We want to start a hire service for market gardens, and we need our own machine for it: a radio-controlled electric tractor on one axle that drives over the planted bed while the grower walks beside it. We run the fleet ourselves and pay for every repair, so a dead motor has to be swapped in a yard without opening the gears. Plan on 240 a year, at a middle price. We're a steel fabrication shop. There's no money for press tools, and our deburring drum only takes pieces up to 300 mm long.

Beds are 762 mm wide and up to 150 mm high, with shoulders that spill a little into the 400 mm paths. Bed and crop together stand up to 350 mm above the path over the middle 550 mm. Tools come on 2 inch (50.8 mm) square hitch bars with 5/8 inch pins, up to three abreast, front and rear. It must carry 454 kg hung centrally at the rear, and with that load no tyre may put more than 200 kg on a level path. Use the 5.00-12 lug wheels we stock: 546 mm across, 127 wide, five holes on a 114.3 circle, offset 63.5.

Drive power is 4 kW in total from a 51.2 V battery. I want an 800 N steady pull at 3 km/h for four hours, 10 km/h on the farm track, and turning on the spot at the bed's end. Fully loaded, it has to get up a 5 m ramp at 20 % and stay parked there without power. Keep it under 300 kg, because it travels on a light trailer, strapped down with 3,000 N on one point each side. It works in rain and mud, and anyone standing next to it must be able to stop it.

---

## What the bed and the load ask

- Laden mass is 257 + 454 = 711 kg, or 3.49 kN a side.
- Steady pull: 800 N plus 10 % rolling drag on 257 kg (252 N) is 1,052 N, or 144 N m a side at a tyre radius of 273 mm.
- Ramp: 1,368 N of slope and 349 N of drag (5 %) ask 234 N m a side for seconds. Parking asks 373 N m from both sides.
- The rear payload hangs 307 mm behind the axle, so something must stop the machine from tipping.

## Getting over the bed

| Question | Option | Sized at the limits | Result |
|---|---|---|---|
| Body | Battery box on a frame of 60 x 60 x 4 tube | 82 MPa in one tube, but 60 mm of height | Crop room falls to 332 mm |
| | **Welded box that is itself the beam** | 1,294 N m at mid-span, about 13 MPa beside the panel opening | Chosen |
| Drive | Motor in the wheel | 166 N m at 8 kPa gap shear and 130 mm radius needs 195 mm of length | Wheel is 127 wide |
| | Half-inch chain, 79-tooth wheel | 319 mm across, 113 mm under it | Hits the bed's shoulder |
| | **Motor above a closed drop gear case** | 172 mm under the case | Chosen |
| Tyres | One a side | 340 kg each | Over 200 kg |
| | **Two a side** | 178 kg each | Chosen |
| Support | Castor in the middle | Runs on the crop | Lost |
| | **Castors in line with the paths** | 494 mm from the middle | Chosen |

The box is 430 mm deep and 228 high, with its underside at 468 mm. Its 6 mm end plates run down as legs. Three square tubes under the floor are open at both ends, which gives six tool mouths. The second wheel is the first one turned round on a 15 mm spacer, so the tyres stand 19 mm apart.

## Torque from motor to path

A flat 2 kW motor gives 6.4 N m at 3,000 rpm. Two spur stages, 15:73 and 14:79, make 27.5:1.

| At one side | Needed | Given |
|---|---|---|
| Steady | 144 N m | 166 N m (6.37 x 27.5 x 0.95) |
| For seconds | 234 N m | 332 N m |
| Parked, both sides | 373 N m | 439 N m (two 8 N m spring brakes x 27.5) |

At the peak the last pinion pushes with 4.4 kN on teeth 20 mm wide of module 2. With a form factor near 3 that is about 330 MPa, so the gears are case-hardened.

The axle's worst case is a spot turn with the whole side on the outer tyre. Weight and scrub at 0.6 friction put 1.02 kN m on the hub's keyway, about 190 MPa in a 40 mm shaft. With both tyres down, the 6208 wheel bearing sees 10.3 kN against about 18 kN static. A 6205 at the tail would see 6.8 kN against about 7.8, and with the whole side on the outer tyre 8.9 kN, above that rating, with tooth forces on top. So the tail runs in a roller bearing NJ 205 E, good for about 27 kN at the same size; the flange on its inner ring faces the gears. That leaves the 6208 as the tightest bearing: on the outer tyre alone it sees 8.9 + 3.5 = 12.4 kN, before tooth forces.

## Castors on a slope

The fenders are gables at 36 degrees with a receiver at each corner, so an arm slid along its receiver also changes height: 140 mm in lifts the castor 82 mm. One hand screw clamps it, and load jams it: 2.9 kN pushes it up the slope with 1.7 kN, against 25 kN of pressure in the receiver, so friction of 0.07 holds; slip under jolts is to be tested.

With the payload at the rear mouth, one castor carries 4,454 x 307 / 840 = 1.63 kN, and about 1.7 kN with the box's own overhang. On the ramp, front uphill, 6,975 N x 0.196 at about 430 mm height adds 590 N m, so it carries up to 2.4 kN, just within its rating of 250 kg. Braking with the motors as it backs down puts up to 2 x 332 / 0.273 = 2,432 N in place of the slope's pull and 2.9 kN on the castor, so fork and wheel need a higher rating, to be worked out with jolts; they may weigh more. As it climbs the wheel trails outward, and 2.0 kN at 687 mm from the mouth bends the 50.8 x 4 tube to 135 MPa; as it brakes backing down, 2.9 kN at 547 mm makes that 156.

The receiver sits over the tyre, where a deep bracket has no room. Two 10 mm ribs, a cheek and a skirt stiffen the fender instead, at the closest 24 mm above the lugs and 20 mm beside the tyre. I estimate 190 MPa in that corner on the level, 270 on the ramp and 325 when the motors brake there, to be tested.

## Pieces and how they are made

At 240 a year, laser, brake and welding need no press tools. Only the gear cases, their covers and the hubs justify casting patterns.

| Pieces | Material | Process and what it asks |
|---|---|---|
| Box tub 3 mm, fenders 4 mm | S355; the model must still list it in the cold-forming grade S355MC | Laser and brake; inside radius of one thickness |
| Legs 6 mm, ribs 10 mm, skirts 6 mm | S355 | Laser, welded in a jig |
| Axle flanges 6 mm | S355 | Laser; holes drilled after welding |
| Receivers, castor arms | S355 tube | Sawn, drilled or mitred |
| Lid, motor covers 2 mm | DC01 | Laser and brake |
| Gear cases and covers | Cast iron | Sand cast with 2 degrees of draft and 3 mm stock, then milled |
| Wheel hubs | Ductile iron | Cast, turned |
| Gears, countershafts | 16MnCr5 | Turned, hobbed, hardened, ground |
| Axles | 42CrMo4 | Turned, keyways milled, ground |
| Controller plates, trays 6 mm | Aluminium 5052 | Laser, tapped |
| Panel dish | PA12 | Printed |

Tub, legs, fenders, lid, skirts (539 mm), lid ledges (370 mm), axle flanges (302 mm) and the longer tubes are too long for the drum, so their cut edges are brushed by hand to 0.3 mm. The arms' mitres go into their welds.

Motors, controllers, battery, wheels, castor forks and wheels, bearings, seals and switchgear are bought.

## Power and leads

The pack holds 51.2 x 100 = 5.1 kWh. It feeds both controllers through a 150 A fuse, a battery switch and a contactor. Each fender has a stop button, and the two are in series: one contact cuts the contactor's coil and the other drops the brakes. Their boxes end 456 mm from the middle, and an arm slides past at 469. Motor leads fall through grommets in the floor straight into the motor covers, away from the crop. Leads that cross the box are tied to four stays.

## Building and repairing

1. Weld the frame, drill the flanges, coat.
2. Build each drop axle on the bench, slide it between its flanges, start the bolts and slide the shims in over them.
3. Fit motors from the inside and tighten everything, then fit panel, controllers, trays and motor covers.
4. Fit wheels and castor arms. Lower the pack in, clamp it, plug it in and close the lid.

The motor's spigot hole starts 81 mm above the axle and the grease stands at 45. A motor therefore comes out under its own cover, after four screws and its leads' terminals in the box, with the gear case's cover on and its grease in place.

## Check against the brief

| Target | Verdict |
|---|---|
| 762 mm bed, 150 high, 400 mm paths | Met on firm paths: 889 between tyres, 172 under the cases, tyres end 337 from the bed |
| Bed and crop, 350 x 550 mm | Met: 392 under the hitch pin's clip, 608 between motor covers |
| Three tools abreast, front and rear | Met, with pins no longer than 81 mm overall in the middle tube |
| 454 kg at the rear | Not shown: static stresses are within S355, but in the fender's corner by only 30 MPa when the motors brake on the ramp, and a jolt of a tenth uses that up. The corner must be worked out with jolts and weld fatigue; proof load to be tested, there too |
| 200 kg a tyre | Not shown: 178 kg if each pair shares evenly, but 56 % on one tyre makes 200, so each is to be weighed; 173 under the loaded castor |
| 4 kW, 51.2 V | Met: two 2 kW motors, and 4,000 / 0.8 / 51.2 = 98 A through a 150 A fuse |
| 800 N steady | Met in torque: 2 x 166 / 0.273 - 252 = 964 N; grip and motor heat to be tested |
| 10 km/h | Met: 11.2 |
| 20 % ramp and parking | Missed by the rear castor, which carries up to 2.9 kN when the motors brake on the way down and is rated for 250 kg, or 2.45 kN. Met in torque, but only with the front arm 280 mm in: at the ramp's foot its castor needs 0.2 x 754 = 151 mm of lift and has 165, while the field setting's 82 would lift the drive wheels. Grip to be tested, as the rear castor takes about a third of the weight there |
| Four hours | To be tested; 877 W at the wheels and 80 % efficiency give 4.7 h |
| Turning on the spot | Not shown: driving the two sides against each other on level ground asks 0.6 x 1,744 x 146 / 581 x 0.273 = 72 N m a side for the pairs' scrub and 95 for 10 % drag, of 332; what the castor adds is to be tested. With full load on uneven ground a 6205 would be overloaded, and how the roller bearing in its place takes the axle's bending is to be tested |
| Under 300 kg | Met: 257 kg, and 257 + 8 = 265 with the third arm, before heavier castors |
| 3,000 N straps | Met at the eye, with 178 MPa at its root; skirt and fender behind it to be tested |
| Motor swap, gears closed | Met: four screws from inside, and a hole 36 mm above the grease |
| Stop button | Met: one on each fender, 0.30 m in from the tyres' outer side; with the right one alone, someone on the left would have to reach 1.14 m in |
| Radio control | Not met yet: a receiver with failsafe is fitted, but the hand transmitter isn't in the model yet, and stopping on a lost signal is to be tested |
| Rain and mud | To be tested; the box drains but is not sealed |
| Middle price | Not costed |

Trade-offs I accept:

- The arms are rigid. With both castors down, a hollow can leave the left drive wheels hanging, so field work needs the front arm 140 mm in.
- A load behind the rear mouths needs an arm on each side at the rear. If the front arm moved there, a hard stop could pitch the tractor over its nose once the load is off. So every tractor comes with a third arm, undrawn but the same as the other two, for the right rear receiver, and the front one stays; it adds 8 kg.
- Of two arms on one side, only one goes more than 185 mm in.
- A castor that swings inward reaches 84 mm over the bed's edge, so reversing belongs on the headland.

One thing is open between us: if the tyres sink more than 22 mm beside a full-height bed, the gear cases touch its shoulders. You have yet to tell us how soft your paths get; deeper ruts need a smaller final wheel and case.

These things are open too, and the model doesn't have them:

- Holding up release: a rear castor whose fork and wheel are rated for 2.9 kN with jolts.
- To be worked out with it: what such a castor weighs, and whether it fits under the arm at the same height.
- Holding it up too: a fender corner proven by sums for jolts and weld fatigue, with thicker ribs or fender if it fails.
- To be listed in the model: the hand transmitter, and the grade S355MC for tub and fenders.

design.py (build123d, millimetres) builds the pieces and their assembly, and ends with product, the parts list, where each made piece names the folder of its shop programs. Its other words: bodies: what moves as one, the first standing still; joins: how the copies of a body hold; joints: a tree, each at 0 in the pose drawn; couples: gears, screws, belts and cables; rolls: how it runs on the floor; cables: drawn only; order: each copy with the way it comes from, and how far; show: about six seconds of the product at work; along: threaded on before the wire is fixed; carries: the load of its use; yearly: how many are made in a year; spec: the ratings, loads, sizes and flows of such a product; drives: what moves each axis; tools: tool points with their payload. Part 1 of 4:

FILE: design.py
"""Electric two-wheel portal tractor with dual wheels. The panel face looks toward -y, the axle lies on y = 0."""

import functools
import math

from build123d import *


# Wheels: 5.00-12 lug tyres on 12 inch rims (304.8 bead seat)
TYRE_R, TYRE_W, CARCASS_R, LUGS, LUG_HALF, LUG_EDGE_R = 273, 127, 251, 24, 62, 269
BEAD_R, BEAD_HALF, RIM_OFFSET, DISC_T = 152.4, 44.5, 63.5, 4
TRACK, SPACER_T = 1016, 15
STUDS, STUD_R, STUD_HOLE, STUD_L, PILOT_D = 5, 57.15, 13, 55, 70  # five M12 x 1.5 on 114.3
AXLE_Z = TYRE_R
HUB_FACE = TRACK / 2 + RIM_OFFSET - DISC_T / 2
WHEEL_FACE = HUB_FACE + 2 * DISC_T + SPACER_T

# Box and lid
LEG_X, LEG_T = 366, 6
LEG_OUT = LEG_X + LEG_T
BOX_FRONT, BOX_D, BOX_Z, BOX_H, TUB_T, LEDGE_W = -135, 430, 468, 228, 3, 30
BOX_Y, BOX_REAR, BOX_TOP, FLOOR_Z = BOX_FRONT + BOX_D / 2, BOX_FRONT + BOX_D, BOX_Z + BOX_H, BOX_Z + TUB_T
CLAMP_X, PLATE_BOLT_X, BOLT_Z = 138.5, (218.5, 339.5), (513, 652)
SLOT_W, SLOTS_Z, REAR_SLOT_L = 9, ((481, 530), (617, 668)), 15
DRAIN_X, DRAIN_W = 295, 32
FLOOR_DRAIN_D, FLOOR_DRAIN_X, FLOOR_DRAIN_Y = 10, 280, (BOX_Y, BOX_REAR - 55)  # under the trays, clear of the motor covers
LID_T, LID_SKIRT, LID_PLAY, LID_GAP, FOAM_T = 2, 21, 1, 2, 3
SPACER_D, LID_NUT_PILOT, CLINCH_HOLE = 12, 8, 10.5
LID_TOP = BOX_TOP + LID_GAP + LID_T
LID_END_SCREWS = [(x, y * (BOX_D / 2 - 18)) for x in (-299, 299) for y in (-1, 1)]
LID_SIDE_SCREWS = [(x * (LEG_X - LEDGE_W / 2), 0) for x in (-1, 1)]
RAIL_X, RAIL_Y, RAIL_L, RAIL_W, RAIL_H, RAIL_T, RAIL_HOLES = 93, 5, 250, 34, 15, 2, (-92, 92)
ANTENNA_AT = (-273, 40)
MEMBER_Y, MEMBER_W, MEMBER_H, MEMBER_WALL, MEMBER_R = (BOX_Y - 65, BOX_Y + 65), 40, 25, 2.5, 4
DECK_Z = FLOOR_Z + MEMBER_H
STAY_X, STAY_W, STAY_T, STAY_H, STAY_REACH, TIE_PITCH = 95, 20, 3, 200, (66, 62), 24  # front and rear

# Fenders, legs and motor covers
RIDGE_Z, SLOPE, SLOPE_L, FENDER_W, FENDER_T = 677, 36, 340, 155, 4
APRON_L, APRON_BAND, APRON_W, APRON_KNEE = 160, 23, 52, 82
SIN, COS = math.sin(math.radians(SLOPE)), math.cos(math.radians(SLOPE))
LEG_FOOT = 284
PAD_U, SHIM_T, FLANGE_W, FLANGE_T = 112, 1, 52, 6
FLANGE_Y = PAD_U + SHIM_T
FLANGE_H = RIDGE_Z - ((FLANGE_Y + FLANGE_T) * SIN + FENDER_T) / COS - LEG_FOOT
MOUNT_X, MOUNT_Z, MOUNT_HOLE = 402, (305, 345), 13.5
EYE_AT, EYE_L, EYE_W, EYE_T = (-35, 632), 34, 30, 8
SKIRT_T, SKIRT_KNEE = 6, 90  # under the fender's outer edge
HOOD_X, HOOD_Y, HOOD_T, HOOD_H = 304, 128, 2, 182
HOOD_SCREW_X, HOOD_SCREW_Z, STRIP_W, STRIP_L, STRIP_T = 358.5, (307, 441), 18, 160, 5
FAN_AT, FAN_W, FAN_H, FAN_SCREW, OUTLET_Y, VENT_W, VENT_PITCH = (32, -92), 50, 20, 20, 88, 5, 7  # on the cover's floor
FAN_SCREWS = [(x * FAN_SCREW, y * FAN_SCREW) for x in (-1, 1) for y in (-1, 1)]
STOP_X, STOP_S, STOP_SCREWS = 421, 132, [(-24, 0), (24, 0)]  # on both fenders, where an arm slides past
STOP_BOX, STOP_BASE_H, STOP_LID_H, STOP_COLLAR_H = 70, 30, 21, 12
GLAND_AT = (90, 655)

# Receivers for 2 inch (50.8) square hitch bars, and the caster arms
TUBE, TUBE_WALL, TUBE_R, RECEIVER_L = 63.5, 5.8, 8, 150
RECEIVER_PITCH, RECEIVER_PROUD, HITCH_HOLE, HITCH_BACK = 147, 12, 16.5, 63.5
CENTRE_RECEIVER_L = BOX_D + 2 * RECEIVER_PROUD  # they run through under the box
HITCH_D, HITCH_L, HITCH_HEAD, CLIP_AT = 15.9, 76, 4.5, 67.5  # a 5/8 x 3 inch clevis pin
RIB_T, RIB_S, RIB_BAND = 10, (SLOPE_L - RECEIVER_L, 314), (28, 34)  # under the fender receiver's tail and mouth
RIB_H = ((RIB_S[0] * COS - FLANGE_Y - FLANGE_T) / SIN - FENDER_T, APRON_KNEE)
FENDER_RECEIVER_X, NUT_PILOT, SIGHT_HOLE, SIGHT_AT = 495, 15, 7, (15, 30)
CLAMP_SCREW_D, CLAMP_SCREW_L, CLAMP_THREAD, BAR_D, BAR_L, BAR_TURNS = 12, 32, 20, 10, 90, (-50, 42, -54, 54)
ARM, ARM_WALL, ARM_R, ARM_START, ARM_DOWN, ARM_OUT, CAP_T = 50.8, 4, 6, 200, 475, 398, 3
ARM_PLAY, FIELD_SET = (TUBE - ARM) / 2 - TUBE_WALL, 140
ARM_DRAIN_D, ARM_DRAIN_AT = 8, 125  # from the capped end, beside the caster's plate
ARM_IN = ARM_START + ARM_DOWN - SLOPE_L - ARM / 2 * math.tan(math.radians(SLOPE / 2)) + 2 * ARM_PLAY * COS / SIN  # until the knee meets the mouth
KNEE_Y = (ARM_START + ARM_DOWN) * COS + (TUBE_WALL + ARM / 2) * SIN
KNEE_Z = RIDGE_Z - (ARM_START + ARM_DOWN) * SIN + (TUBE_WALL + ARM / 2) * COS
CASTER_R, CASTER_TRAIL, CASTER_PLATE, FORK_IN, FORK_T, CASTER_TURN = 127, 70, (100, 110), 46.5, 4.5, 6
CASTER_X, CASTER_Y = FENDER_RECEIVER_X - ARM_PLAY, KNEE_Y + ARM_OUT + CAP_T - CASTER_PLATE[1] / 2
CASTER_TOP = KNEE_Z - ARM / 2
CASTER_DROP = CASTER_TOP - CASTER_R

# Control panel
PANEL_Z, PANEL_W, PANEL_H, PANEL_RIM, PANEL_SUNK, PANEL_T = 613, 99, 128, 3, 8, 2.5
PANEL_HOLE = (80, 118)
PANEL_SCREWS = [(x, y) for x in (-45, 45) for y in (-50, 0, 50)]
LAMPS, BUTTON_AT, METER_AT, METER_SCREW = [(-21.5, 30), (21.5, 30)], (0, 46), (0, -20.5), 27
METER_SCREWS = [(METER_AT[0] + x * METER_SCREW, METER_AT[1] + y * METER_SCREW) for x in (-1, 1) for y in (-1, 1)]
BUZZER_AT, INLET_AT = (-21, 528), (21, 528)

# Drop axle. Stations run outward from the tractor's middle
MODULE_1, PINION_1, WHEEL_1, SHIFT_1 = 1.5, 15, 73, 0.3
MODULE_2, PINION_2, WHEEL_2, SHIFT_2 = 2, 14, 79, 0.35
BACKLASH, COUNTER_ANGLE, MOTOR_ANGLE = 0.08, 106, 15
RATIO = WHEEL_1 / PINION_1 * WHEEL_2 / PINION_2
COUNTER_AT = Vector(MODULE_2 * (PINION_2 + WHEEL_2) / 2, 0).rotate(Axis.Z, COUNTER_ANGLE)
MOTOR_AT = COUNTER_AT + Vector(MODULE_1 * (PINION_1 + WHEEL_1) / 2, 0).rotate(Axis.Z, MOTOR_ANGLE)
MOTOR_D, MOTOR_L, MOTOR_SEAT, MOTOR_SPIGOT, MOTOR_NOSE, MOTOR_SCREW, O_RING_AT = 164, 58, 45, 50, 15, 50, 10.35
MOTOR_FINS, MOTOR_OUTLET, MOTOR_LEADS = 7, 78, (-16.5, -5.5, 5.5, 16.5)
ROTOR_D, ROTOR_Z, STUB_D, STUB_END, BRAKE_D, BRAKE_L, BRAKE_AT = 112, (-10, -50), 20, -47, 90, 24, -32
MOTOR_SCREWS = [Vector(x * MOTOR_SCREW, y * MOTOR_SCREW) for x in (-1, 1) for y in (-1, 1)]
MOTOR_WATTS, MOTOR_RPM, GEAR_EFFICIENCY = 2000, 3000, 0.95
MOTOR_FACE, CASE_FACE, CASE_BACK, CASE_FLOOR, SPLIT, GASKET_T = LEG_X, LEG_OUT, 377, 384, 429, 0.5  # the motor's screws clamp the leg between motor and case
COVER_FACE = SPLIT + GASKET_T
CASE_R, CASE_TOP, CASE_CORNER, CASE_WALL, DRAFT, CAST_STOCK = 100, 166, 35, 10, 2, 3
CORNER_SCREW = tuple(MOTOR_AT + MOTOR_SCREWS[-1])[:2]  # one column takes a screw of the cover and one of the motor
CASE_SCREWS = [(s * u, v) for u, v in ((32, -90.5), (85, -45), (103, 52), CORNER_SCREW) for s in (-1, 1)] + [(0, 162)]
BOSS_R, DOWELS, PAD_V, PAD_IN, PAD_DEPTH = 10, [(-103, 25), (103, 79)], (13, 91), 86, 44
PAD_SCREWS = [(u, v) for u, v in CASE_SCREWS if PAD_V[0] < v < PAD_V[1]]
FREE_BOSSES = [at for at in CASE_SCREWS if at not in PAD_SCREWS]
PLUG_U, PLUG_V, PLUG_CUT, BREATHER_AT, DOWEL_D, DOWEL_DEPTH = 76, -76, 46, (-40, 408), 8, 14
DOWEL_PLAY, DOWEL_SLOT_L = 0.02, 9  # in the cover one dowel has a round hole, and the other a slot that points at it
DOWEL_LINE = math.degrees(math.atan2(DOWELS[1][1] - DOWELS[0][1], DOWELS[1][0] - DOWELS[0][0]))
THRUST_AT, PLUG_WASHER_T = Vector(-68, 136), 1
LEG_DOWELS, LEG_DOWEL_DEPTH = [THRUST_AT, MOTOR_AT + Vector(0, -40)], 14.5
LEVEL_AT, LEVEL_SEAT, SPOT_D = Vector(-66, 50), CASE_BACK + 2, 20  # the grease stands at its lower edge, 11 above the first wheel's lowest tooth
TAIL_CAP, TAIL_CAP_V, TAIL_CAP_T, TAIL_SEAT, TAIL_SCREWS = (96, 60), -2, 3, CASE_BACK - 1, [Vector(s * 36, -18) for s in (-1, 1)]
COVER_T, COVER_SEAT, COVER_LUG, SNOUT_END = 11, 9.5, 114, 538
CORNER_SEAT, CORNER_BOLTS = 8, [at for at in CASE_SCREWS if at[1] == CORNER_SCREW[1]]  # these face the tyre's sidewall, and have button heads on deeper seats
HEX_BOLTS = [at for at in CASE_SCREWS if at not in CORNER_BOLTS]
B6203, B6205, B6208 = (17, 40, 12), (25, 52, 15), (40, 80, 18)  # bore, outside, width; the tail's roller bearing NJ 205 E has the size of a 6205
COUNTER_SEAT, AXLE_SEAT, SNOUT_SEAT, SEAL_AT = 380, 385, 503, 527
COUNTER_MOUTH, AXLE_MOUTH = COUNTER_SEAT + B6203[2] - 1.5, AXLE_SEAT + B6205[2] - 1
WHEEL_1_AT, WHEEL_1_W, WHEEL_1_BORE = 393, 12, 22
WHEEL_2_AT, WHEEL_2_W, WHEEL_2_HUB, WHEEL_2_HUB_D, WHEEL_2_HOLES = 407, 20, 33, 60, (6, 24, 52)
PINION_2_AT, PINION_2_W = WHEEL_1_AT + WHEEL_1_W, 23
SHANK_D, SHANK_L, PINION_1_NECK, PINION_1_W = 14, 40, 8, 14
AXLE_D, COLLAR_D, AXLE_END, AXLE_THREAD, AXLE_WASHER_D, AXLE_WASHER_T = 40, 47, 590, 45, 66, 15
HUB_NOSE, HUB_NECK_D, HUB_D, HUB_T = SNOUT_SEAT + B6208[2], 55, 146, 14
AXLE_GROOVE, SNOUT_GROOVE, AXLE_RELIEF = (37.5, 1.85), (83.5, 2.65), (16.4, 5)  # diameter, width; circlips DIN 471 40 and DIN 472 80
SHANK_PLAY, WHEEL_1_PRESS, WHEEL_2_PRESS, BEARING_FIT, END_FLOAT = 0.02, 0.03, 0.05, 0.01, 0.5
KEY_5, KEY_6, KEY_GEAR, KEY_HUB = (5, 5, 18, 3), (6, 6, 12, 3.5), (12, 8, 28, 5), (12, 8, 63, 5)  # DIN 6885: wide, high, long, sunk
KEY_5_AT, KEY_6_AT, KEY_GEAR_AT, KEY_HUB_AT = 370, 398.5, 424, 555.5

# Electrics
PACK_L, PACK_W, PACK_H, PAD_T, PACK_THREAD = 520, 270, 170, 3, 16
PACK_PLUG, PLUG_PROUD, PLUG_TAIL = (215, 630), 10, 22  # on its rear face
PACK_Z = DECK_Z + PAD_T
PACK_TOP, PACK_SCREW_Y = PACK_Z + PACK_H, PACK_W / 2 - 18
CLAMP_W, CLAMP_T = 40, 4
CONTROLLER_X, CONTROLLER_Z, PLATE_T = sum(PLATE_BOLT_X) / 2, sum(BOLT_Z) / 2, 6
CONTROLLER_SCREWS = [(x, y) for x in (-72, 72) for y in (-40, 40)]
CONTROLLER_H, PHASE_X, PHASE_PINS, SUPPLY_X, SUPPLY_PIN = 46, 319, (-27, -9, 9, 27), 289, 22
GROMMET_X, GROMMET_Y, GROMMET_HOLE, BRAKE_X = 323, -38, (60, 26), 328
TRAY_X, TRAY_Y, TRAY_W, TRAY_L, TRAY_T, FOOT_T = 313, 122, 100, 268, 6, 4.5
TRAY_TOP = DECK_Z + TRAY_T
TRAY_STUDS = [(281, MEMBER_Y[0]), (328, MEMBER_Y[1])]
LINK_AT, LINK_FEET, LINK_STUDS = (278, 196), 50, 28  # the fuse on the right, the shunt on the left
CONTACTOR_AT, CONTACTOR_FEET, CONTACTOR_STUDS = (315, 74), 36, 14
RELAYS_AT, RELAY_L, RELAY_H, RELAY_FEET, RELAY_STUDS = [(329, 20), (329, 120)], 36, 36, 25, 9  # precharge, charge
RESISTOR_AT, RESISTOR_FEET, RESISTOR_FOOT_T = (350, 204), 20, 2
CONVERTER_AT, FUSES_AT, UNIT_FEET, FUSES_STUD = (-329, 206), (315, 204), 33, (15, 15)
RADIO_AT, BOARD_AT, BOARD_W, BOARD_L, BOARD_T, STANDOFF_D, STANDOFF_H = (-335, 4), (-315, 80), 92, 108, 1.6, 4.2, 12
BOARD_HOLES = [(x * (BOARD_W / 2 - 4.5), y * (BOARD_L / 2 - 4.5)) for x in (-1, 1) for y in (-1, 1)] + [(6, 8)]
SOCKETS = {"brakes": (-12, -20), "stop": (-12, 5), "supply": (-12, 32),  # no two take the same plug, and none lies under the lid's ledge
           "radio": (22, -44), "drives": (22, -24), "tray": (22, -1.5), "panel": (22, 23.5), "shunt": (22, 43)}

EDGE_BREAK = 0.3  # pieces too long for the tumbler have their cut edges brushed to this, before welding and coating
PITCH = {3: 0.5, 4: 0.7, 5: 0.8, 6: 1, 8: 1.25, 10: 1.5, 12: 1.75, 20: 2.5}
UP = (Align.CENTER, Align.CENTER, Align.MIN)
DOWN = (Align.CENTER, Align.CENTER, Align.MAX)
MOUNT_TAP, CASE_TAP, PLUG_TAP, MOTOR_TAP, SHANK_TAP = (19.2, 22), (18.5, 21), (14, 38), (11, 13), (12, 15)  # thread depth, drilled depth


# ---------------------------------------------------------------- sketches


def near(shapes, *points):
    return [min(shapes, key=lambda s: (s.center() - Vector(p)).length) for p in points]


def cut_edges(sheet, thickness):
    """Where a sheet's two sides meet its outline and its openings; round holes are left out."""
    is_cut = lambda face: 2 * face.area < thickness * sum(edge.length for edge in face.edges())
    of_sides = {edge for face in sheet.faces() if not is_cut(face) for edge in face.edges()}
    return [edge for face in sheet.faces() if is_cut(face) for edge in face.edges() if edge in of_sides and not edge.is_closed]


def polygon(points, plane=Plane.XY, rounds=None):
    """A closed outline on a plane; rounds gives a radius for some corners, by their number."""
    with BuildSketch() as outline:
        with BuildLine():
            Polyline(*points, close=True)
        make_face()
        for corner, radius in (rounds or {}).items():
            fillet(near(outline.vertices(), points[corner]), radius)
    face = outline.face()
    return plane * (face if face.normal_at().Z > 0 else -face)


def folded(points, thickness, plane):
    """The section of a folded sheet: points run anticlockwise along its outside, and the inside radius is one thickness."""
    path = [Vector(p) for p in points]
    lefts = [(b - a).normalized().rotate(Axis.Z, 90) for a, b in zip(path, path[1:])]
    inner = [p + (a + b) * (thickness / (1 + a.dot(b))) for p, a, b in zip(path, lefts[:1] + lefts, lefts + lefts[-1:])]
    bends = range(1, len(path) - 1)
    return polygon(path + inner[::-1], plane, {k: 2 * thickness for k in bends} | {-1 - k: thickness for k in bends})


def turned(points, rounds=None):
    """A half section in (radius, z), to be revolved about Z."""
    return polygon(points, Plane.XZ, rounds)


def tube_section(width, height, wall, radius, plane):
    with BuildSketch(plane) as section:
        RectangleRounded(width, height, radius)
        RectangleRounded(width - 2 * wall, height - 2 * wall, radius - wall, mode=Mode.SUBTRACT)
    return section.sketch


def gear_section(module, teeth, shift, z):
    """Involute teeth, 20 degrees, with a tooth on +x."""
    pressure, pitch_r = math.radians(20), module * teeth / 2
    base, tip, root = pitch_r * math.cos(pressure), pitch_r + module * (1 + shift), pitch_r - module * (1.25 - shift)
    involute = lambda a: math.tan(a) - a
    thick = module * (math.pi / 2 + 2 * shift * math.tan(pressure)) - BACKLASH
    half = lambda r: thick / (2 * pitch_r) + involute(pressure) - involute(math.acos(min(base / r, 1)))
    at = lambda r, a: Vector(r * math.cos(a), r * math.sin(a), z)
    foot, step, edges = max(base, root), 2 * math.pi / teeth, []
    radii = (foot, (foot + tip) / 2, tip)
    for a in (k * step for k in range(teeth)):
        rise, fall = [at(r, a - half(r)) for r in radii], [at(r, a + half(r)) for r in radii[::-1]]
        gap = [at(root, a + half(root)), at(root, a + step / 2), at(root, a + step - half(root))]
        edges += [Edge.make_three_point_arc(*arc) for arc in (rise, (rise[2], at(tip, a), fall[0]), fall, gap)]
        if foot > root:
            edges += [Edge.make_line(fall[2], gap[0]), Edge.make_line(gap[2], at(foot, a + step - half(foot)))]
    return Face(Wire(edges))


def tip_d(module, teeth, shift):
    return module * (teeth + 2 + 2 * shift)


def key_seat(key, shaft_d, z):
    """The outline of a key's seat on its floor; the key stands toward +x."""
    with BuildSketch(Plane.YZ.offset(shaft_d / 2 - key[3])) as seat:
        with Locations((0, z)):
            SlotOverall(key[2], key[0], rotation=90)
    return seat.sketch


def keyway_top(key, bore):
    return bore / 2 + key[1] - key[3] + 0.3


def keyway(key, bore):
    top = keyway_top(key, bore)
    return polygon([(0, -key[0] / 2), (top, -key[0] / 2), (top, key[0] / 2), (0, key[0] / 2)])


def tapped_hole(d, depths):
    """The room of a blind tapped hole, down from z = 0: thread, tap drill and point."""
    core, (thread, drilled) = (d - PITCH[d]) / 2, depths
    with BuildPart() as room:
        revolve(turned([(0, 0), (d / 2, 0), (d / 2, -thread), (core, -thread), (core, -drilled), (0, -drilled - core * math.tan(math.radians(20)))]))
    return room.part


# ---------------------------------------------------------------- welded frame


def make_box_tub(brushed=True):
    half = BOX_D / 2
    with BuildPart() as tub:
        path = [(LEDGE_W - half, BOX_H), (-half, BOX_H), (-half, 0), (half, 0), (half, BOX_H), (half - LEDGE_W, BOX_H)]
        extrude(folded(path, TUB_T, Plane.YZ), LEG_X, both=True)
        with BuildSketch(Plane.XZ.offset(half)):
            for low, high in SLOTS_Z:
                with Locations(*[(s * x, (low + high) / 2 - BOX_Z) for x in (CLAMP_X, *PLATE_BOLT_X) for s in (-1, 1)]):
                    SlotOverall(high - low, SLOT_W, rotation=90)
            with Locations((0, PANEL_Z - BOX_Z)):
                RectangleRounded(*PANEL_HOLE, 4)
            with Locations(*[(x, y + PANEL_Z - BOX_Z) for x, y in PANEL_SCREWS]):
                Circle(1.5)
            for (x, z), d in ((BUZZER_AT, 22.5), (INLET_AT, 29)):
                with Locations((x, z - BOX_Z)):
                    Circle(d / 2)
        extrude(amount=-TUB_T, mode=Mode.SUBTRACT)
        with BuildSketch(Plane.XZ.offset(-half)):  # slots for the rear pack clamps, which their washers cover
            with Locations(*[(s * CLAMP_X, z - BOX_Z) for s in (-1, 1) for z in BOLT_Z]):
                SlotOverall(REAR_SLOT_L, SLOT_W, rotation=90)
        extrude(amount=TUB_T, mode=Mode.SUBTRACT)
        with BuildSketch(Plane.XZ.offset(half)):  # drains through the front fold
            with Locations((-DRAIN_X, 0), (DRAIN_X, 0)):
                RectangleRounded(DRAIN_W, 16, 1.5)
        extrude(amount=-8, mode=Mode.SUBTRACT)
        with BuildSketch():  # ways down to the motors
            with Locations(*[(s * GROMMET_X, GROMMET_Y - BOX_Y) for s in (-1, 1)]):
                SlotOverall(*GROMMET_HOLE, rotation=90)
        extrude(amount=TUB_T, mode=Mode.SUBTRACT)
        with Locations(*[(s * FLOOR_DRAIN_X, y - BOX_Y) for s in (-1, 1) for y in FLOOR_DRAIN_Y]):  # drains of the two bays that the cross members shut off
            Cylinder(FLOOR_DRAIN_D / 2, TUB_T, align=UP, mode=Mode.SUBTRACT)
        with Locations(*[(x, y, BOX_H) for x, y in LID_END_SCREWS]):
            Cylinder(LID_NUT_PILOT / 2, TUB_T, align=DOWN, mode=Mode.SUBTRACT)
        if brushed:
            chamfer(cut_edges(tub.part, TUB_T), EDGE_BREAK)
    return tub.part


def make_leg_plate(side, brushed=True):
    """The box's end wall and the leg under it, in the plane of the drop axle."""
    nose = (SLOPE_L * COS, RIDGE_Z - SLOPE_L * SIN)
    below = lambda z: (nose[0] - (nose[1] - z) * SIN / COS, z)
    foot = below(LEG_FOOT)
    corners = [(-foot[0], LEG_FOOT), foot, below(BOX_Z), (BOX_REAR, BOX_Z), (BOX_REAR, BOX_TOP), (BOX_FRONT, BOX_TOP),
               (BOX_FRONT, RIDGE_Z + BOX_FRONT * SIN / COS), (-nose[0], nose[1])]
    with BuildPart() as leg:
        extrude(polygon([(y, z - AXLE_Z) for y, z in corners], rounds={0: 5, 1: 5, 3: 2 * TUB_T, 4: 2 * TUB_T, 5: 2 * TUB_T, 7: 2 * FENDER_T}), LEG_T)
        ways = (([MOTOR_AT], MOTOR_SPIGOT + 6), ([MOTOR_AT + at for at in MOTOR_SCREWS], 7.5), (LEG_DOWELS, DOWEL_D + 0.3), ([LEVEL_AT], 30))
        for places, d in ways:  # for the motor's spigot and screws, the case's dowels and its level plug
            with Locations(*[(side * at.X, at.Y) for at in places]):
                Hole(d / 2)
        with Locations((GLAND_AT[0], GLAND_AT[1] - AXLE_Z)):
            Hole(6)
        if brushed:
            chamfer(cut_edges(leg.part, LEG_T), EDGE_BREAK)
    return leg.part


def make_fender(side, brushed=True):
    """A gable over the inner tyre, with an apron folded back at each end; the origin is at the ridge, on the leg."""
    nose = Vector(SLOPE_L * COS, -SLOPE_L * SIN)
    hem = nose + Vector(-SIN, -COS) * APRON_L
    with BuildPart() as fender:
        extrude(folded([hem, nose, (0, 0), (-nose.X, nose.Y), (-hem.X, hem.Y)], FENDER_T, Plane.YZ), FENDER_W)
        cut = [(FENDER_W + 1, APRON_BAND), (APRON_W + 4, APRON_BAND), (APRON_W, APRON_KNEE), (5, APRON_L), (5, APRON_L + 1), (FENDER_W + 1, APRON_L + 1)]
        for end in (-1, 1):
            apron = Plane((0, end * nose.X, nose.Y), (1, 0, 0), Vector(1, 0, 0).cross(Vector(0, -end * SIN, -COS)))
            extrude(polygon(cut, apron, {1: 20}), FENDER_T + 1, both=True, mode=Mode.SUBTRACT)
        with Locations(*[Rot(side * SLOPE, 0, 0) * Pos(STOP_X - LEG_OUT + x, side * (y - STOP_S)) for x, y in STOP_SCREWS]):  # on the tractor's front slope
            Cylinder(2.25, FENDER_T, align=DOWN, mode=Mode.SUBTRACT)
        if brushed:
            chamfer(cut_edges(fender.part, FENDER_T), EDGE_BREAK)
    return fender.part


def make_axle_flange():
    top = FLANGE_H + EDGE_BREAK * SIN / COS  # so that its brushed edge touches the fender
    with BuildPart() as flange:  # behind the apron it runs up to the fender
        extrude(polygon([(0, 0), (FLANGE_W, 0), (FLANGE_W, top), (0, top)], rounds={0: 4, 1: 6}), FLANGE_T)
        with Locations(*[(MOUNT_X - LEG_OUT, z - LEG_FOOT) for z in MOUNT_Z]):
            Hole(MOUNT_HOLE / 2)
        chamfer(cut_edges(flange.part, FLANGE_T), EDGE_BREAK)
    return flange.part


def make_axle_shim():
    """It is slid over the started bolts, between a flange and the gear case; its slots open toward -x."""
    with BuildPart() as shim:
        with BuildSketch():
            RectangleRounded(34, 70, 4)
            with Locations((-10, 0)):
                with GridLocations(0, MOUNT_Z[1] - MOUNT_Z[0], 1, 2):
                    SlotCenterToCenter(20, MOUNT_HOLE, mode=Mode.SUBTRACT)
        extrude(amount=SHIM_T)
    return shim.part


def make_fender_rib(band, height):
    """It takes the load of one end of a receiver over the tyre to leg and cheek. The origin is the corner of leg and fender, and y runs down."""
    tip = FENDER_W - SKIRT_T
    with BuildPart() as rib:
        corners = [(0, 0), (tip, 0), (tip, APRON_BAND - FENDER_T), (tip - 24, band), (APRON_W, band), (APRON_W, height), (0, height)]
        extrude(polygon(corners, rounds={3: 20, 4: 20}), RIB_T)
    return rib.part


def make_fender_cheek():
    """It closes a box between the two ribs, the fender and the flange. The origin is at the ridge, and x runs down the slope."""
    upper, lower, deep = RIB_S[0] + RIB_T, RIB_S[1], FENDER_T + RIB_H[1]
    on_flange = lambda depth: ((FLANGE_Y + FLANGE_T + depth * SIN) / COS, depth)
    foot = on_flange(lower * SIN * COS + deep * COS * COS - (FLANGE_Y + FLANGE_T) * SIN)  # level with the lower rib's end
    with BuildPart() as cheek:
        corners = [(upper, FENDER_T), (lower, FENDER_T), (lower, deep), foot, on_flange((upper * COS - FLANGE_Y - FLANGE_T) / SIN)]
        extrude(polygon(corners), FENDER_T)
    return cheek.part


def make_fender_skirt():
    """It ties the ribs' tips under the fender's outer edge, and carries the lashing eye. The origin is at the ridge."""
    under = lambda s, depth: (s * COS - depth * SIN, -s * SIN - depth * COS)
    half = [under(SLOPE_L - FENDER_T, FENDER_T), under(SLOPE_L - FENDER_T, APRON_BAND), under(SKIRT_KNEE, APRON_BAND)]
    with BuildPart() as skirt:
        corners = [(0, -FENDER_T / COS)] + half + [(-y, z) for y, z in half[::-1]]
        extrude(polygon(corners, rounds={0: FENDER_T + 2, 1: FENDER_T + 2, 3: 40, 4: 40, 6: FENDER_T + 2}), SKIRT_T)
        chamfer(cut_edges(skirt.part, SKIRT_T), EDGE_BREAK)
    return skirt.part


def make_cable_stay(reach):
    """The leads that cross the box are tied to it. The origin is in the corner of floor and wall, and it reaches toward +y."""
    with BuildPart() as stay:
        extrude(folded([(reach, 0), (reach, STAY_H), (0, STAY_H)], STAY_T, Plane.YZ), STAY_W / 2, both=True)
        with Locations(Pos(0, 0, STAY_H / 2 - 5) * Rot(90, 0, 0)):
            with GridLocations(0, TIE_PITCH, 1, 8):
                Hole(3)
    return stay.part


def make_cover_strip():
    with BuildPart() as strip:
        Box(STRIP_W, STRIP_L, STRIP_T, align=(Align.MIN, Align.CENTER, Align.MIN))
        with Locations(*[(LEG_X - HOOD_SCREW_X, z - sum(HOOD_SCREW_Z) / 2) for z in HOOD_SCREW_Z]):
            Hole(2.5)
    return strip.part


def make_lid_ledge():
    with BuildPart() as ledge:
        Box(LEDGE_W, BOX_D - 2 * LEDGE_W, TUB_T, align=UP)
        Hole(LID_NUT_PILOT / 2)
        chamfer(cut_edges(ledge.part, TUB_T), EDGE_BREAK)
    return ledge.part


def make_cross_member():
    with BuildPart() as member:
        extrude(tube_section(MEMBER_W, MEMBER_H, MEMBER_WALL, MEMBER_R, Plane.YZ), LEG_X, both=True)
        ends = member.edges().group_by(Axis.X)
        chamfer(ends[0] + ends[-1], EDGE_BREAK)
    return member.part


def make_centre_receiver():
    """Each end takes a 2 inch hitch bar, and its cross hole a headed 5/8 inch pin, 81 long at most."""
    with BuildPart() as receiver:
        extrude(tube_section(TUBE, TUBE, TUBE_WALL, TUBE_R, Plane.XZ), CENTRE_RECEIVER_L / 2, both=True)
        mouths = receiver.edges().group_by(Axis.Y)
        chamfer(mouths[0] + mouths[-1], EDGE_BREAK)
        with Locations(*[Pos(0, end * (CENTRE_RECEIVER_L / 2 - HITCH_BACK)) * Rot(0, 90, 0) for end in (-1, 1)]):
            Hole(HITCH_HOLE / 2)
    return receiver.part


def make_fender_receiver():
    with BuildPart() as receiver:
        extrude(tube_section(TUBE, TUBE, TUBE_WALL, TUBE_R, Plane.XZ), RECEIVER_L / 2, both=True)
        with Locations(Rot(0, 90, 0)):
            Cylinder(NUT_PILOT / 2, TUBE, align=UP, mode=Mode.SUBTRACT)
        with Locations(SIGHT_AT):
            Hole(SIGHT_HOLE / 2)
    return receiver.part


def make_lashing_eye():
    """Its root is welded all round to the fender's skirt."""
    half = EYE_W / 2
    with BuildPart() as eye:
        extrude(polygon([(0, -half), (EYE_L, -half), (EYE_L, half), (0, half)], rounds={1: half - 1, 2: half - 1}), EYE_T / 2, both=True)
        with Locations((EYE_L - half, 0)):
            Hole(7)
    return eye.part


def make_clamp_screw():
    with BuildPart() as screw:
        Cylinder(CLAMP_SCREW_D / 2, CLAMP_SCREW_L, align=UP)
        chamfer(screw.edges().sort_by(Axis.Z)[0], 1.2)
    return screw.part


def make_clamp_bar():
    with BuildPart() as bar:
        Cylinder(BAR_D / 2, BAR_L)
        chamfer(bar.edges().filter_by(GeomType.CIRCLE), 0.5)
    return bar.part


# ---------------------------------------------------------------- covers


def make_lid(brushed=True):
    """The origin is the middle of its top."""
    x, y, bend = LEG_OUT + LID_PLAY + LID_T, BOX_D / 2 + LID_PLAY + LID_T, 2 * LID_T
    section = lambda half, plane: folded([(half, -LID_SKIRT), (half, 0), (-half, 0), (-half, -LID_SKIRT)], LID_T, plane)
    with BuildPart() as lid:
        extrude(section(x, Plane.XZ), y - bend, both=True)
        if brushed:
            chamfer(cut_edges(lid.part, LID_T), EDGE_BREAK)
        extrude(section(y, Plane.YZ), x - bend, both=True)
        with Locations(*[(0, s * (y - LID_T / 2), -bend) for s in (-1, 1)]):  # the long skirts close the corners
            Box(2 * x, LID_T, LID_SKIRT - bend, align=DOWN)
        if brushed:
            chamfer([edge for edge in cut_edges(lid.part, LID_T) if abs(edge.center().Y) > y - 1.5 * LID_T and edge.center().Z < -LID_SKIRT / 2], EDGE_BREAK)
        with Locations(*LID_END_SCREWS, *LID_SIDE_SCREWS):
            Hole(3.5)
        with Locations(*[(s * RAIL_X, RAIL_Y - BOX_Y + h) for s in (-1, 1) for h in RAIL_HOLES]):
            Hole(3.3)
        with Locations((ANTENNA_AT[0], ANTENNA_AT[1] - BOX_Y)):
            Hole(8.25)
    return lid.part


def make_lid_gasket():
    with BuildPart() as gasket:  # foam, squeezed to the lid's gap
        with BuildSketch():
            RectangleRounded(2 * LEG_X, BOX_D - 12, 6)
            RectangleRounded(2 * (LEG_X - LEDGE_W), BOX_D - 2 * LEDGE_W, 6, mode=Mode.SUBTRACT)
        extrude(amount=FOAM_T)
        with Locations(*LID_END_SCREWS, *LID_SIDE_SCREWS):
            Hole(SPACER_D / 2)
    return gasket.part


def make_accessory_rail():
    half = RAIL_W / 2
    with BuildPart() as rail:
        extrude(folded([(-half, RAIL_H), (-half, 0), (half, 0), (half, RAIL_H)], RAIL_T, Plane.XZ), RAIL_L / 2, both=True)
        with Locations(*[(0, h) for h in RAIL_HOLES]):
            Hole(3.3)
    return rail.part


def make_motor_cover():
    """Open toward the leg (+x) and the box; the origin is at the foot of its inner face."""
    depth, bend = LEG_X - 1 - HOOD_X, 2 * HOOD_T
    with BuildPart() as hood:
        extrude(folded([(depth, HOOD_Y), (0, HOOD_Y), (0, -HOOD_Y), (depth, -HOOD_Y)], HOOD_T, Plane.XY.offset(bend)), HOOD_H - bend)
        extrude(folded([(0, HOOD_H), (0, 0), (depth, 0)], HOOD_T, Plane.XZ), HOOD_Y - bend, both=True)
        with Locations(*[(bend, s * (HOOD_Y - HOOD_T / 2), 0) for s in (-1, 1)]):  # the ends close the corners
            Box(depth - bend, HOOD_T, bend, align=(Align.MIN, Align.CENTER, Align.MIN))
        with Locations(*[Pos(HOOD_SCREW_X - HOOD_X, 0, z - LEG_FOOT) * Rot(90, 0, 0) for z in HOOD_SCREW_Z]):
            Hole(3)
        with BuildSketch():  # the fan draws air in at one end of the floor, and it leaves at the other
            with Locations(FAN_AT):
                with GridLocations(0, VENT_PITCH, 1, 5):
                    Rectangle(FAN_W, VENT_W)
                Circle(FAN_W / 2 - 2, mode=Mode.INTERSECT)
                with Locations(*FAN_SCREWS):
                    Circle(2.25)
            with Locations((FAN_AT[0], OUTLET_Y)):
                with GridLocations(0, VENT_PITCH, 1, 9):
                    SlotOverall(FAN_W - 6, VENT_W)
        extrude(amount=HOOD_T, mode=Mode.SUBTRACT)
    return hood.part


def make_panel_dish():
    """Its rim lies on z = 0, and its floor is sunk into the box."""
    w, h = PANEL_HOLE[0] - 1, PANEL_HOLE[1] - 1
    with BuildPart() as dish:
        with BuildSketch():
            RectangleRounded(PANEL_W, PANEL_H, 6)
        extrude(amount=PANEL_RIM)
        fillet(dish.edges().group_by(Axis.Z)[-1], 1)
        with BuildSketch():
            RectangleRounded(w, h, 4)
        extrude(amount=-PANEL_SUNK - PANEL_T)
        with BuildSketch(Plane.XY.offset(-PANEL_SUNK)):
            RectangleRounded(w - 5, h - 5, 2)
        extrude(amount=PANEL_SUNK + PANEL_RIM, mode=Mode.SUBTRACT)
        for places, d in ((PANEL_SCREWS, 3.4), (LAMPS, 22.5), ([BUTTON_AT], 16.5), ([METER_AT], 59), (METER_SCREWS, 4.5)):
            with Locations(*places):
                Hole(d / 2)
    return dish.part


# ---------------------------------------------------------------- caster arms


def make_arm_tube(length):
    """A tube from a square end at the origin to a mitre, toward -y; its long side is underneath."""
    with BuildPart() as tube:
        extrude(tube_section(ARM, ARM, ARM_WALL, ARM_R, Plane.XZ), length + ARM)
        chamfer(tube.edges().group_by(Axis.Y)[-1], EDGE_BREAK)  # the mitre goes into its weld
        split(bisect_by=Plane((0, -length, 0), z_dir=Vector(0, 1, 0).rotate(Axis.X, -SLOPE / 2)), keep=Keep.TOP)
    return tube.part


def make_arm_foot():
    """Rain that runs down the open shank leaves by the hole in its underside."""
    with BuildPart() as foot:
        add(make_arm_tube(ARM_OUT))
        with Locations((0, -ARM_DRAIN_AT, -ARM / 2)):
            Cylinder(ARM_DRAIN_D / 2, ARM_WALL, align=UP, mode=Mode.SUBTRACT)
    return foot.part


def make_arm_cap():
    with BuildPart() as cap:
        with BuildSketch():
            RectangleRounded(ARM, ARM, ARM_R)
        extrude(amount=CAP_T)
    return cap.part


def make_caster_plate():
    """The fixed part of the swivel: plate, upper race and king pin. The origin is on top."""
    with BuildPart() as plate:
        with BuildSketch():
            RectangleRounded(*CASTER_PLATE, 6)
            with GridLocations(76, 84, 2, 2):
                SlotOverall(18, 11, rotation=90, mode=Mode.SUBTRACT)
        extrude(amount=-4)
        revolve(turned([(0, -4), (33, -4), (31, -8), (8, -8), (8, -16), (20, -16), (18, -20), (0, -20)]))
    return plate.part


def make_caster_fork():
    """The wheel trails toward -y."""
    out, axle = FORK_IN + FORK_T, -CASTER_DROP
    with BuildPart() as fork:
        half = [(33, -8), (out, -38), (out, axle - 16), (FORK_IN, axle - 16), (FORK_IN, -39), (30.5, -12.5)]
        extrude(polygon(half + [(-x, z) for x, z in half[::-1]], Plane.XZ, {1: 14, 4: 10, 7: 10, 10: 14}), 90, both=True)
        side = [(36, -8), (-42, -8), (-CASTER_TRAIL - 18, axle - 16), (-CASTER_TRAIL + 12, axle - 16), (36, -30)]
        extrude(polygon(side, Plane.YZ, {2: 14, 3: 14, 4: 20}), out, both=True, mode=Mode.INTERSECT)
        revolve(turned([(8.1, -8), (33, -8), (33, -12), (28, -16), (8.1, -16)]))
        Cylinder(8.1, 30, align=DOWN, mode=Mode.SUBTRACT)
        with Locations(Pos(0, -CASTER_TRAIL, axle) * Rot(0, 90, 0)):
            Hole(6.25)
    return fork.part


def make_caster_sleeve():
    with BuildPart() as sleeve:  # the wheel's inner races and their spacer
        revolve(turned([(6.1, -FORK_IN), (13, -FORK_IN), (13, -40), (10, -40), (10, 40), (13, 40), (13, FORK_IN), (6.1, FORK_IN)]))
    return sleeve.part


def make_caster_hub():
    half = [(10.05, 39.8), (19, 39.8), (19, 8), (44, 4), (52, 28), (60, 32), (60, 29), (54, 26), (54, 0)]
    with BuildPart() as hub:
        revolve(turned(half + [(r, -z) for r, z in half[-2::-1]]))
    return hub.part


def make_caster_tyre():
    """A 10 inch tyre with zigzag ribs, and sipes across its shoulders."""
    crown = lambda z: CASTER_R - z * z / 72
    with BuildPart() as tyre:
        with BuildSketch(Plane.XZ):
            with BuildLine():
                Polyline((60, -29), (54, -26), (54, 26), (60, 29))
                for s in (-1, 1):
                    Spline((60, s * 29), (72, s * 37), (89, s * 41), (104, s * 38), (crown(31), s * 31))
                ThreePointArc((crown(31), -31), (CASTER_R, 0), (crown(31), 31))
            make_face()
        revolve()
        grooves = (-25, -15, -5, 5, 15, 25)
        for z in grooves:
            revolve(turned([(crown(z) - 3.5, z - 0.8), (crown(z) + 3, z - 0.8), (crown(z) + 3, z + 0.8), (crown(z) - 3.5, z + 0.8)]), mode=Mode.SUBTRACT)
        notches = [Solid.extrude(polygon([(-5, z), (0, z - math.copysign(3.4, z)), (5, z)], Plane.YZ.offset(crown(z) - 2.5)), (10, 0, 0)) for z in grooves if abs(z) > 6]
        sipes = [Solid.extrude(polygon([(99, s * 38.5), (113, s * 29), (120, s * 32), (102, s * 44)], Plane.XZ.offset(1)), (0, 2, 0)).rotate(Axis.Z, 180 / 48) for s in (-1, 1)]
        with PolarLocations(0, 48):
            add(notches + sipes, mode=Mode.SUBTRACT)
    return tyre.part


# ---------------------------------------------------------------- drive wheels


def make_tyre():
    """Lugs alternate left and right, and their noses lead anticlockwise about +z."""
    half = [(CARCASS_R, 18), (238, TYRE_W / 2), (192, TYRE_W / 2), (166, BEAD_HALF), (BEAD_R, BEAD_HALF), (BEAD_R, 32), (170, 38), (196, 55), (232, 52), (CARCASS_R - 9, 16)]
    rounds = {0: 90, 1: 26, 2: 45}
    top = [(-31, -70), (-6, -17), (-4, -6), (-8, 8), (-4, 21), (7, 21), (28, 0), (24, -12), (11, -21), (-13, -70)]
    with BuildPart() as lug:
        extrude(polygon(top, Plane.YZ.offset(TYRE_R + 1)), -59, taper=-10)
        with BuildSketch(Plane.XZ):
            with BuildLine():
                ThreePointArc((LUG_EDGE_R, -LUG_HALF), (TYRE_R, 0), (LUG_EDGE_R, LUG_HALF))
                Polyline((LUG_EDGE_R, LUG_HALF), (216, LUG_HALF), (216, 57), (238, 44), (246, 12), (246, -12), (238, -44), (216, -57), (216, -LUG_HALF), (LUG_EDGE_R, -LUG_HALF))
            make_face()
        revolve(mode=Mode.INTERSECT)
    with BuildPart() as tyre:
        revolve(turned(half + [(r, -z) for r, z in half[::-1]], rounds | {-1 - k: r for k, r in rounds.items()}))
        revolve(turned([(CARCASS_R - 1.5, 0), (CARCASS_R + 1, -1.5), (CARCASS_R + 1, 1.5)]), mode=Mode.SUBTRACT)  # the mould's seam
        pair = [lug.part, lug.part.mirror(Plane.XY).rotate(Axis.Z, 360 / LUGS)]
        with PolarLocations(0, LUGS // 2):
            add(pair)
    return tyre.part


def make_rim():
    """A drop-centre rim; its disc is dished toward +z."""
    bed = [(167, 55), (169, 52), (167, BEAD_HALF), (BEAD_R, BEAD_HALF), (BEAD_R, 24), (136, 16)]
    under = [(164, 54), (164.5, BEAD_HALF + 3), (BEAD_R - 3, BEAD_HALF + 3), (BEAD_R - 3, 26), (133, 18)]
    flip = lambda half: [(r, -z) for r, z in half]
    near_face, far_face = RIM_OFFSET - DISC_T / 2, RIM_OFFSET + DISC_T / 2
    with BuildPart() as rim:
        revolve(turned(bed + flip(bed[::-1]) + flip(under) + under[::-1]))
        revolve(turned([(134, -4), (134, 2), (133, 14), (118, 34), (82, far_face), (PILOT_D / 2 + 0.1, far_face), (PILOT_D / 2 + 0.1, near_face), (80.5, near_face), (115, 31), (129, 13), (129, -4)]))
        with PolarLocations(STUD_R, STUDS):
            Hole(6.75)
        with PolarLocations(102, STUDS, 36):
            Hole(11)
        with Locations(Pos(146, 0, -24) * Rot(0, 205, 0)):  # the valve, on the open side, where a pair of wheels leaves it free
            Cylinder(4, 30, align=UP)
    return rim.part


def make_dual_spacer():
    with BuildPart() as spacer:
        Cylinder(79, SPACER_T, align=UP)
        Hole(PILOT_D / 2 + 0.5)
        with PolarLocations(STUD_R, STUDS):
            Hole(7.5)
    return spacer.part


# ---------------------------------------------------------------- drop axle


def case_outline(inset=0, bosses=None):
    """The case at its joint face, less inset. The screw bosses and side pads are added to it, or taken from it."""
    r, top = CASE_R - inset, CASE_TOP - inset
    with BuildSketch() as outline:
        with BuildLine():
            FilletPolyline((r, 0), (r, top), (-r, top), (-r, 0), radius=CASE_CORNER - inset)
            ThreePointArc((-r, 0), (0, -r), (r, 0))
        make_face()
        if bosses:
            with Locations(*FREE_BOSSES):
                Circle(BOSS_R, mode=bosses)
            with Locations(*[(s * (PAD_IN + COVER_LUG) / 2, sum(PAD_V) / 2) for s in (-1, 1)]):
                RectangleRounded(COVER_LUG - PAD_IN, PAD_V[1] - PAD_V[0], 3.5, mode=bosses)
            if inset:
                offset(amount=-5)
                offset(amount=5)
    return outline.face()

@functools.cache
def case_casting():
    """The gear case as cast, with its stock. The joint face is z = 0, and the case lies under it."""
    z = lambda station: station - SPLIT
    lean, parting = math.tan(math.radians(DRAFT)), Plane.XY.offset(CAST_STOCK)
    with BuildPart() as case:
        extrude(parting * case_outline(), z(CASE_BACK) - CAST_STOCK, taper=DRAFT)
        fillet(case.edges().group_by(Axis.Z)[0], 8)
        with BuildPart() as pads:
            for half, v, high, depth in ((PAD_U + 4, sum(PAD_V) / 2, PAD_V[1] - PAD_V[0], PAD_DEPTH), (PLUG_U + 4, PLUG_V, 24, 41)):
                with BuildSketch(parting):
                    with Locations((0, v)):
                        RectangleRounded(2 * half, high, 6)
                extrude(amount=-depth - CAST_STOCK, taper=DRAFT)
            fillet(pads.edges().group_by(Axis.Z)[0] + pads.edges().group_by(Axis.Z)[1], 4)
        with BuildPart(mode=Mode.PRIVATE) as boss:
            revolve(turned([(0, CAST_STOCK), (BOSS_R, CAST_STOCK), (BOSS_R - (36 + CAST_STOCK) * lean, -36), (0, -36)], {2: 8}))
        with Locations(*[at for at in FREE_BOSSES if at != CORNER_SCREW]):
            add(boss.part)
        back = z(CASE_FACE) - CAST_STOCK
        with Locations((*CORNER_SCREW, CAST_STOCK)):
            Cone(BOSS_R - (CAST_STOCK - back) * lean, BOSS_R, CAST_STOCK - back, align=DOWN)
        for at, r in ((MOTOR_AT, 53), (COUNTER_AT, 28), (THRUST_AT, 14)):  # these pads bear on the leg
            with BuildPart(mode=Mode.PRIVATE) as pad:
                revolve(turned([(0, back), (r, back), (r + 0.4, z(CASE_BACK)), (r + 3, z(CASE_BACK)), (r + 3, z(CASE_FLOOR)), (0, z(CASE_FLOOR))], {2: 2.5}))
            with Locations(at):
                add(pad.part)
        for at, r in zip(MOTOR_SCREWS, (10, 7, 10)):  # and these, round the motor's other screws
            with Locations(MOTOR_AT + at + Vector(0, 0, back)):
                Cone(r, r + 0.6, z(CASE_FLOOR) + 2 - back, align=UP)
        with BuildSketch(Plane.XY.offset(z(TAIL_SEAT) - CAST_STOCK)):
            with Locations((0, TAIL_CAP_V)):
                RectangleRounded(*TAIL_CAP, 8)
        extrude(amount=CAST_STOCK + 2, taper=-DRAFT)
        with BuildPart(mode=Mode.SUBTRACT) as room:
            extrude(parting * case_outline(CASE_WALL, Mode.SUBTRACT), z(CASE_FLOOR) - CAST_STOCK, taper=DRAFT)
            fillet(room.edges().group_by(Axis.Z)[0], 2.5)
            for places, height in (([MOTOR_AT + at for at in MOTOR_SCREWS[:3]] + LEG_DOWELS + [LEVEL_AT], 6), (TAIL_SCREWS, 9)):  # bosses keep screws and dowels out of the grease
                with BuildPart(mode=Mode.PRIVATE) as blind:
                    revolve(turned([(0, -1), (10.3, -1), (10, height), (0, height)], {2: 3}))
                with Locations(*[at + Vector(0, 0, z(CASE_FLOOR)) for at in places]):
                    add(blind.part, mode=Mode.SUBTRACT)
        for at, r, top, pocket, floor in ((Vector(), 33, AXLE_MOUTH, 23, AXLE_SEAT - 2), (COUNTER_AT, 27, COUNTER_MOUTH, 17, COUNTER_SEAT - 1.5)):
            with BuildPart(mode=Mode.PRIVATE) as seat:
                revolve(turned([(0, -1), (r + 4.5, -1), (r + 4.5, 0), (r + 0.8, 0), (r, top - CASE_FLOOR), (0, top - CASE_FLOOR)], {3: 3}))
            with Locations(at + Vector(0, 0, z(CASE_FLOOR))):
                add(seat.part)
            with Locations(at + Vector(0, 0, z(floor))):
                Cone(pocket - 0.6, pocket, top - floor, align=UP, mode=Mode.SUBTRACT)
        with Locations(MOTOR_AT + Vector(0, 0, back)):
            Cone(21.5, 22, z(CASE_FLOOR) - back, align=UP, mode=Mode.SUBTRACT)
    return case.part


side_of_case = lambda side, u, v, station: Pos(side * u, v, station - SPLIT) * Rot(0, side * 90, 0)
BREATHER_SEAT = Pos(BREATHER_AT[0], CASE_TOP, BREATHER_AT[1] - SPLIT) * Rot(-90, 0, 0)


def make_gear_case():
    z = lambda station: station - SPLIT
    with BuildPart() as case:
        add(case_casting())
        Box(2 * PAD_U, 400, SPLIT - CASE_FACE, align=DOWN, mode=Mode.INTERSECT)
        with BuildSketch():  # flats for the drain plugs
            with Locations(*[(s * (PLUG_U + 10), PLUG_V - 4) for s in (-1, 1)]):
                SlotCenterToCenter(28, 20, rotation=90)
        extrude(amount=-PLUG_CUT, mode=Mode.SUBTRACT)
        for at, bearing, seat, mouth in ((Vector(), B6205, AXLE_SEAT - END_FLOAT, AXLE_MOUTH), (COUNTER_AT, B6203, COUNTER_SEAT, COUNTER_MOUTH)):
            r = (bearing[1] + BEARING_FIT) / 2
            with Locations(at + Vector(0, 0, z(seat))):
                Cylinder(r, 20, align=UP, mode=Mode.SUBTRACT)
            with Locations(at + Vector(0, 0, z(mouth))):
                Cone(r, r + 1, 1, align=DOWN, mode=Mode.SUBTRACT)
        on_back = lambda at, station: Pos(at.X, at.Y, z(station)) * Rot(180, 0, 0)
        with Locations(on_back(MOTOR_AT, CASE_FACE)):
            Cylinder(MOTOR_SPIGOT / 2, CASE_FLOOR - CASE_FACE + 2, align=DOWN, mode=Mode.SUBTRACT)
            Cone(MOTOR_SPIGOT / 2, MOTOR_SPIGOT / 2 + 1, 1, align=DOWN, mode=Mode.SUBTRACT)
        with Locations(on_back(Vector(0, TAIL_CAP_V), TAIL_SEAT)):
            Box(TAIL_CAP[0] + 2, TAIL_CAP[1] + 2, CAST_STOCK, align=UP, mode=Mode.SUBTRACT)
        with Locations(on_back(Vector(), TAIL_SEAT)):  # the axle is pushed out through this hole
            Cylinder(SPOT_D / 2, AXLE_SEAT - TAIL_SEAT, align=DOWN, mode=Mode.SUBTRACT)
        with Locations(*[on_back(MOTOR_AT + at, CASE_FACE) for at in MOTOR_SCREWS], *[on_back(at, TAIL_SEAT) for at in TAIL_SCREWS]):
            add(tapped_hole(6, MOTOR_TAP), mode=Mode.SUBTRACT)
        with Locations(*[on_back(at, CASE_FACE) for at in LEG_DOWELS]):
            Cylinder(DOWEL_D / 2, LEG_DOWEL_DEPTH + 0.6, align=DOWN, mode=Mode.SUBTRACT)
        with Locations(on_back(LEVEL_AT, LEVEL_SEAT)):
            Cylinder(SPOT_D / 2, LEVEL_SEAT - CASE_BACK + 1, align=UP, mode=Mode.SUBTRACT)
            Cylinder(5, 14, align=DOWN, mode=Mode.SUBTRACT)
        with Locations(*CASE_SCREWS):
            add(tapped_hole(8, CASE_TAP), mode=Mode.SUBTRACT)
        with Locations(*PAD_SCREWS):  # drilled through
            Hole((8 - PITCH[8]) / 2)
        with Locations(*DOWELS):
            Cylinder(DOWEL_D / 2, DOWEL_DEPTH + 0.6, align=DOWN, mode=Mode.SUBTRACT)
        with Locations(*[side_of_case(s, PAD_U, h - AXLE_Z, MOUNT_X) for s in (-1, 1) for h in MOUNT_Z]):
            add(tapped_hole(12, MOUNT_TAP), mode=Mode.SUBTRACT)
        with Locations(*[side_of_case(s, PLUG_U, PLUG_V, MOUNT_X) for s in (-1, 1)]):
            add(tapped_hole(10, PLUG_TAP), mode=Mode.SUBTRACT)
        with Locations(BREATHER_SEAT):
            Cylinder(5, 14, align=DOWN, mode=Mode.SUBTRACT)
    return case.part


def make_tail_cap():
    """It closes the case behind the axle's tail, on liquid gasket."""
    with BuildPart() as cap:
        with BuildSketch():
            with Locations((0, TAIL_CAP_V)):
                RectangleRounded(*TAIL_CAP, 8)
        extrude(amount=TAIL_CAP_T)
        with Locations(*TAIL_SCREWS):
            Hole(3.3)
    return cap.part


def make_case_gasket():
    with BuildPart() as gasket:
        extrude(case_outline(0, Mode.ADD), GASKET_T)
        Box(2 * PAD_U, 400, GASKET_T, align=UP, mode=Mode.INTERSECT)
        extrude(case_outline(CASE_WALL, Mode.SUBTRACT), GASKET_T, mode=Mode.SUBTRACT)
        with Locations(*CASE_SCREWS, *DOWELS):
            Hole(4.5)
    return gasket.part


@functools.cache
def cover_casting():
    """The case's cover as cast, with its stock. The joint face is z = 0, and the snout that carries the wheels stands on it."""
    end = SNOUT_END - COVER_FACE + CAST_STOCK
    with BuildPart() as cover:
        extrude(Pos(0, 0, -CAST_STOCK) * case_outline(0, Mode.ADD), COVER_T + CAST_STOCK, taper=DRAFT)
        revolve(turned([(0, 4), (60, 4), (60, COVER_T), (52, COVER_T), (48, end), (0, end)], {3: 6}))
        with Locations(COUNTER_AT):
            with BuildPart(mode=Mode.PRIVATE) as boss:
                revolve(turned([(0, 4), (33, 4), (33, COVER_T), (28, COVER_T), (27, 20), (0, 20)], {3: 4, 4: 4}))
            add(boss.part)
        with BuildPart(mode=Mode.PRIVATE) as rib:
            loft([polygon([(44, -w), (r, -w), (r, w), (44, w)], Plane.XY.offset(z)) for r, w, z in ((84, 5, COVER_T - 1), (47, 3, 75))])
        with PolarLocations(0, 3, 180, 270):
            add(rib.part)
        with Locations((0, 0, -CAST_STOCK)):
            Cone(39, 35, end + CAST_STOCK, align=UP, mode=Mode.SUBTRACT)
        with Locations(COUNTER_AT + Vector(0, 0, -CAST_STOCK)):
            Cone(17, 16.3, CAST_STOCK + B6203[2] + 2, align=UP, mode=Mode.SUBTRACT)
    return cover.part


def make_case_cover():
    z = lambda station: station - COVER_FACE
    with BuildPart() as cover:
        add(cover_casting())
        Box(2 * PAD_U, 400, z(SNOUT_END), align=UP, mode=Mode.INTERSECT)
        bore, clip, groove = B6208[1] / 2, z(SNOUT_SEAT) + B6208[2], SNOUT_GROOVE[0] / 2
        revolve(turned([(0, z(SNOUT_SEAT)), (bore, z(SNOUT_SEAT)), (bore, clip), (groove, clip), (groove, clip + SNOUT_GROOVE[1]), (bore, clip + SNOUT_GROOVE[1]),
                        (bore, z(SNOUT_END) - 1), (bore + 1, z(SNOUT_END)), (0, z(SNOUT_END))]), mode=Mode.SUBTRACT)
        with Locations(COUNTER_AT):
            Cylinder((B6203[1] + BEARING_FIT) / 2, B6203[2] + END_FLOAT, align=UP, mode=Mode.SUBTRACT)
            Cone(B6203[1] / 2 + 0.5, B6203[1] / 2, 0.5, align=UP, mode=Mode.SUBTRACT)
        for places, seat in ((HEX_BOLTS, COVER_SEAT), (CORNER_BOLTS, CORNER_SEAT)):
            with Locations(*[(u, v, seat) for u, v in places]):
                Cylinder(4.5, seat, align=DOWN, mode=Mode.SUBTRACT)
                Cylinder(BOSS_R, COVER_T - seat, align=UP, mode=Mode.SUBTRACT)
        with Locations(DOWELS[0]):
            Cylinder((DOWEL_D + DOWEL_PLAY) / 2, COVER_T, align=UP, mode=Mode.SUBTRACT)
        with BuildSketch():
            with Locations(DOWELS[1]):
                SlotOverall(DOWEL_SLOT_L, DOWEL_D + DOWEL_PLAY, rotation=DOWEL_LINE)
        extrude(amount=COVER_T, mode=Mode.SUBTRACT)
    return cover.part


def pinion_profile():
    """(radius, z) of the motor pinion's blank; z = 0 bears on the end of the motor's hollow shaft, into which a screw draws it."""
    shank, tip, end = (SHANK_D - SHANK_PLAY) / 2, tip_d(MODULE_1, PINION_1, SHIFT_1) / 2, PINION_1_NECK + PINION_1_W
    return [(shank - 1, -SHANK_L), (shank, 1 - SHANK_L), (shank, 0), (9, 0), (9, PINION_1_NECK), (tip, PINION_1_NECK), (tip, end)]


def solid_section(profile):
    return turned([(0, profile[0][1]), *profile, (0, profile[-1][1])])
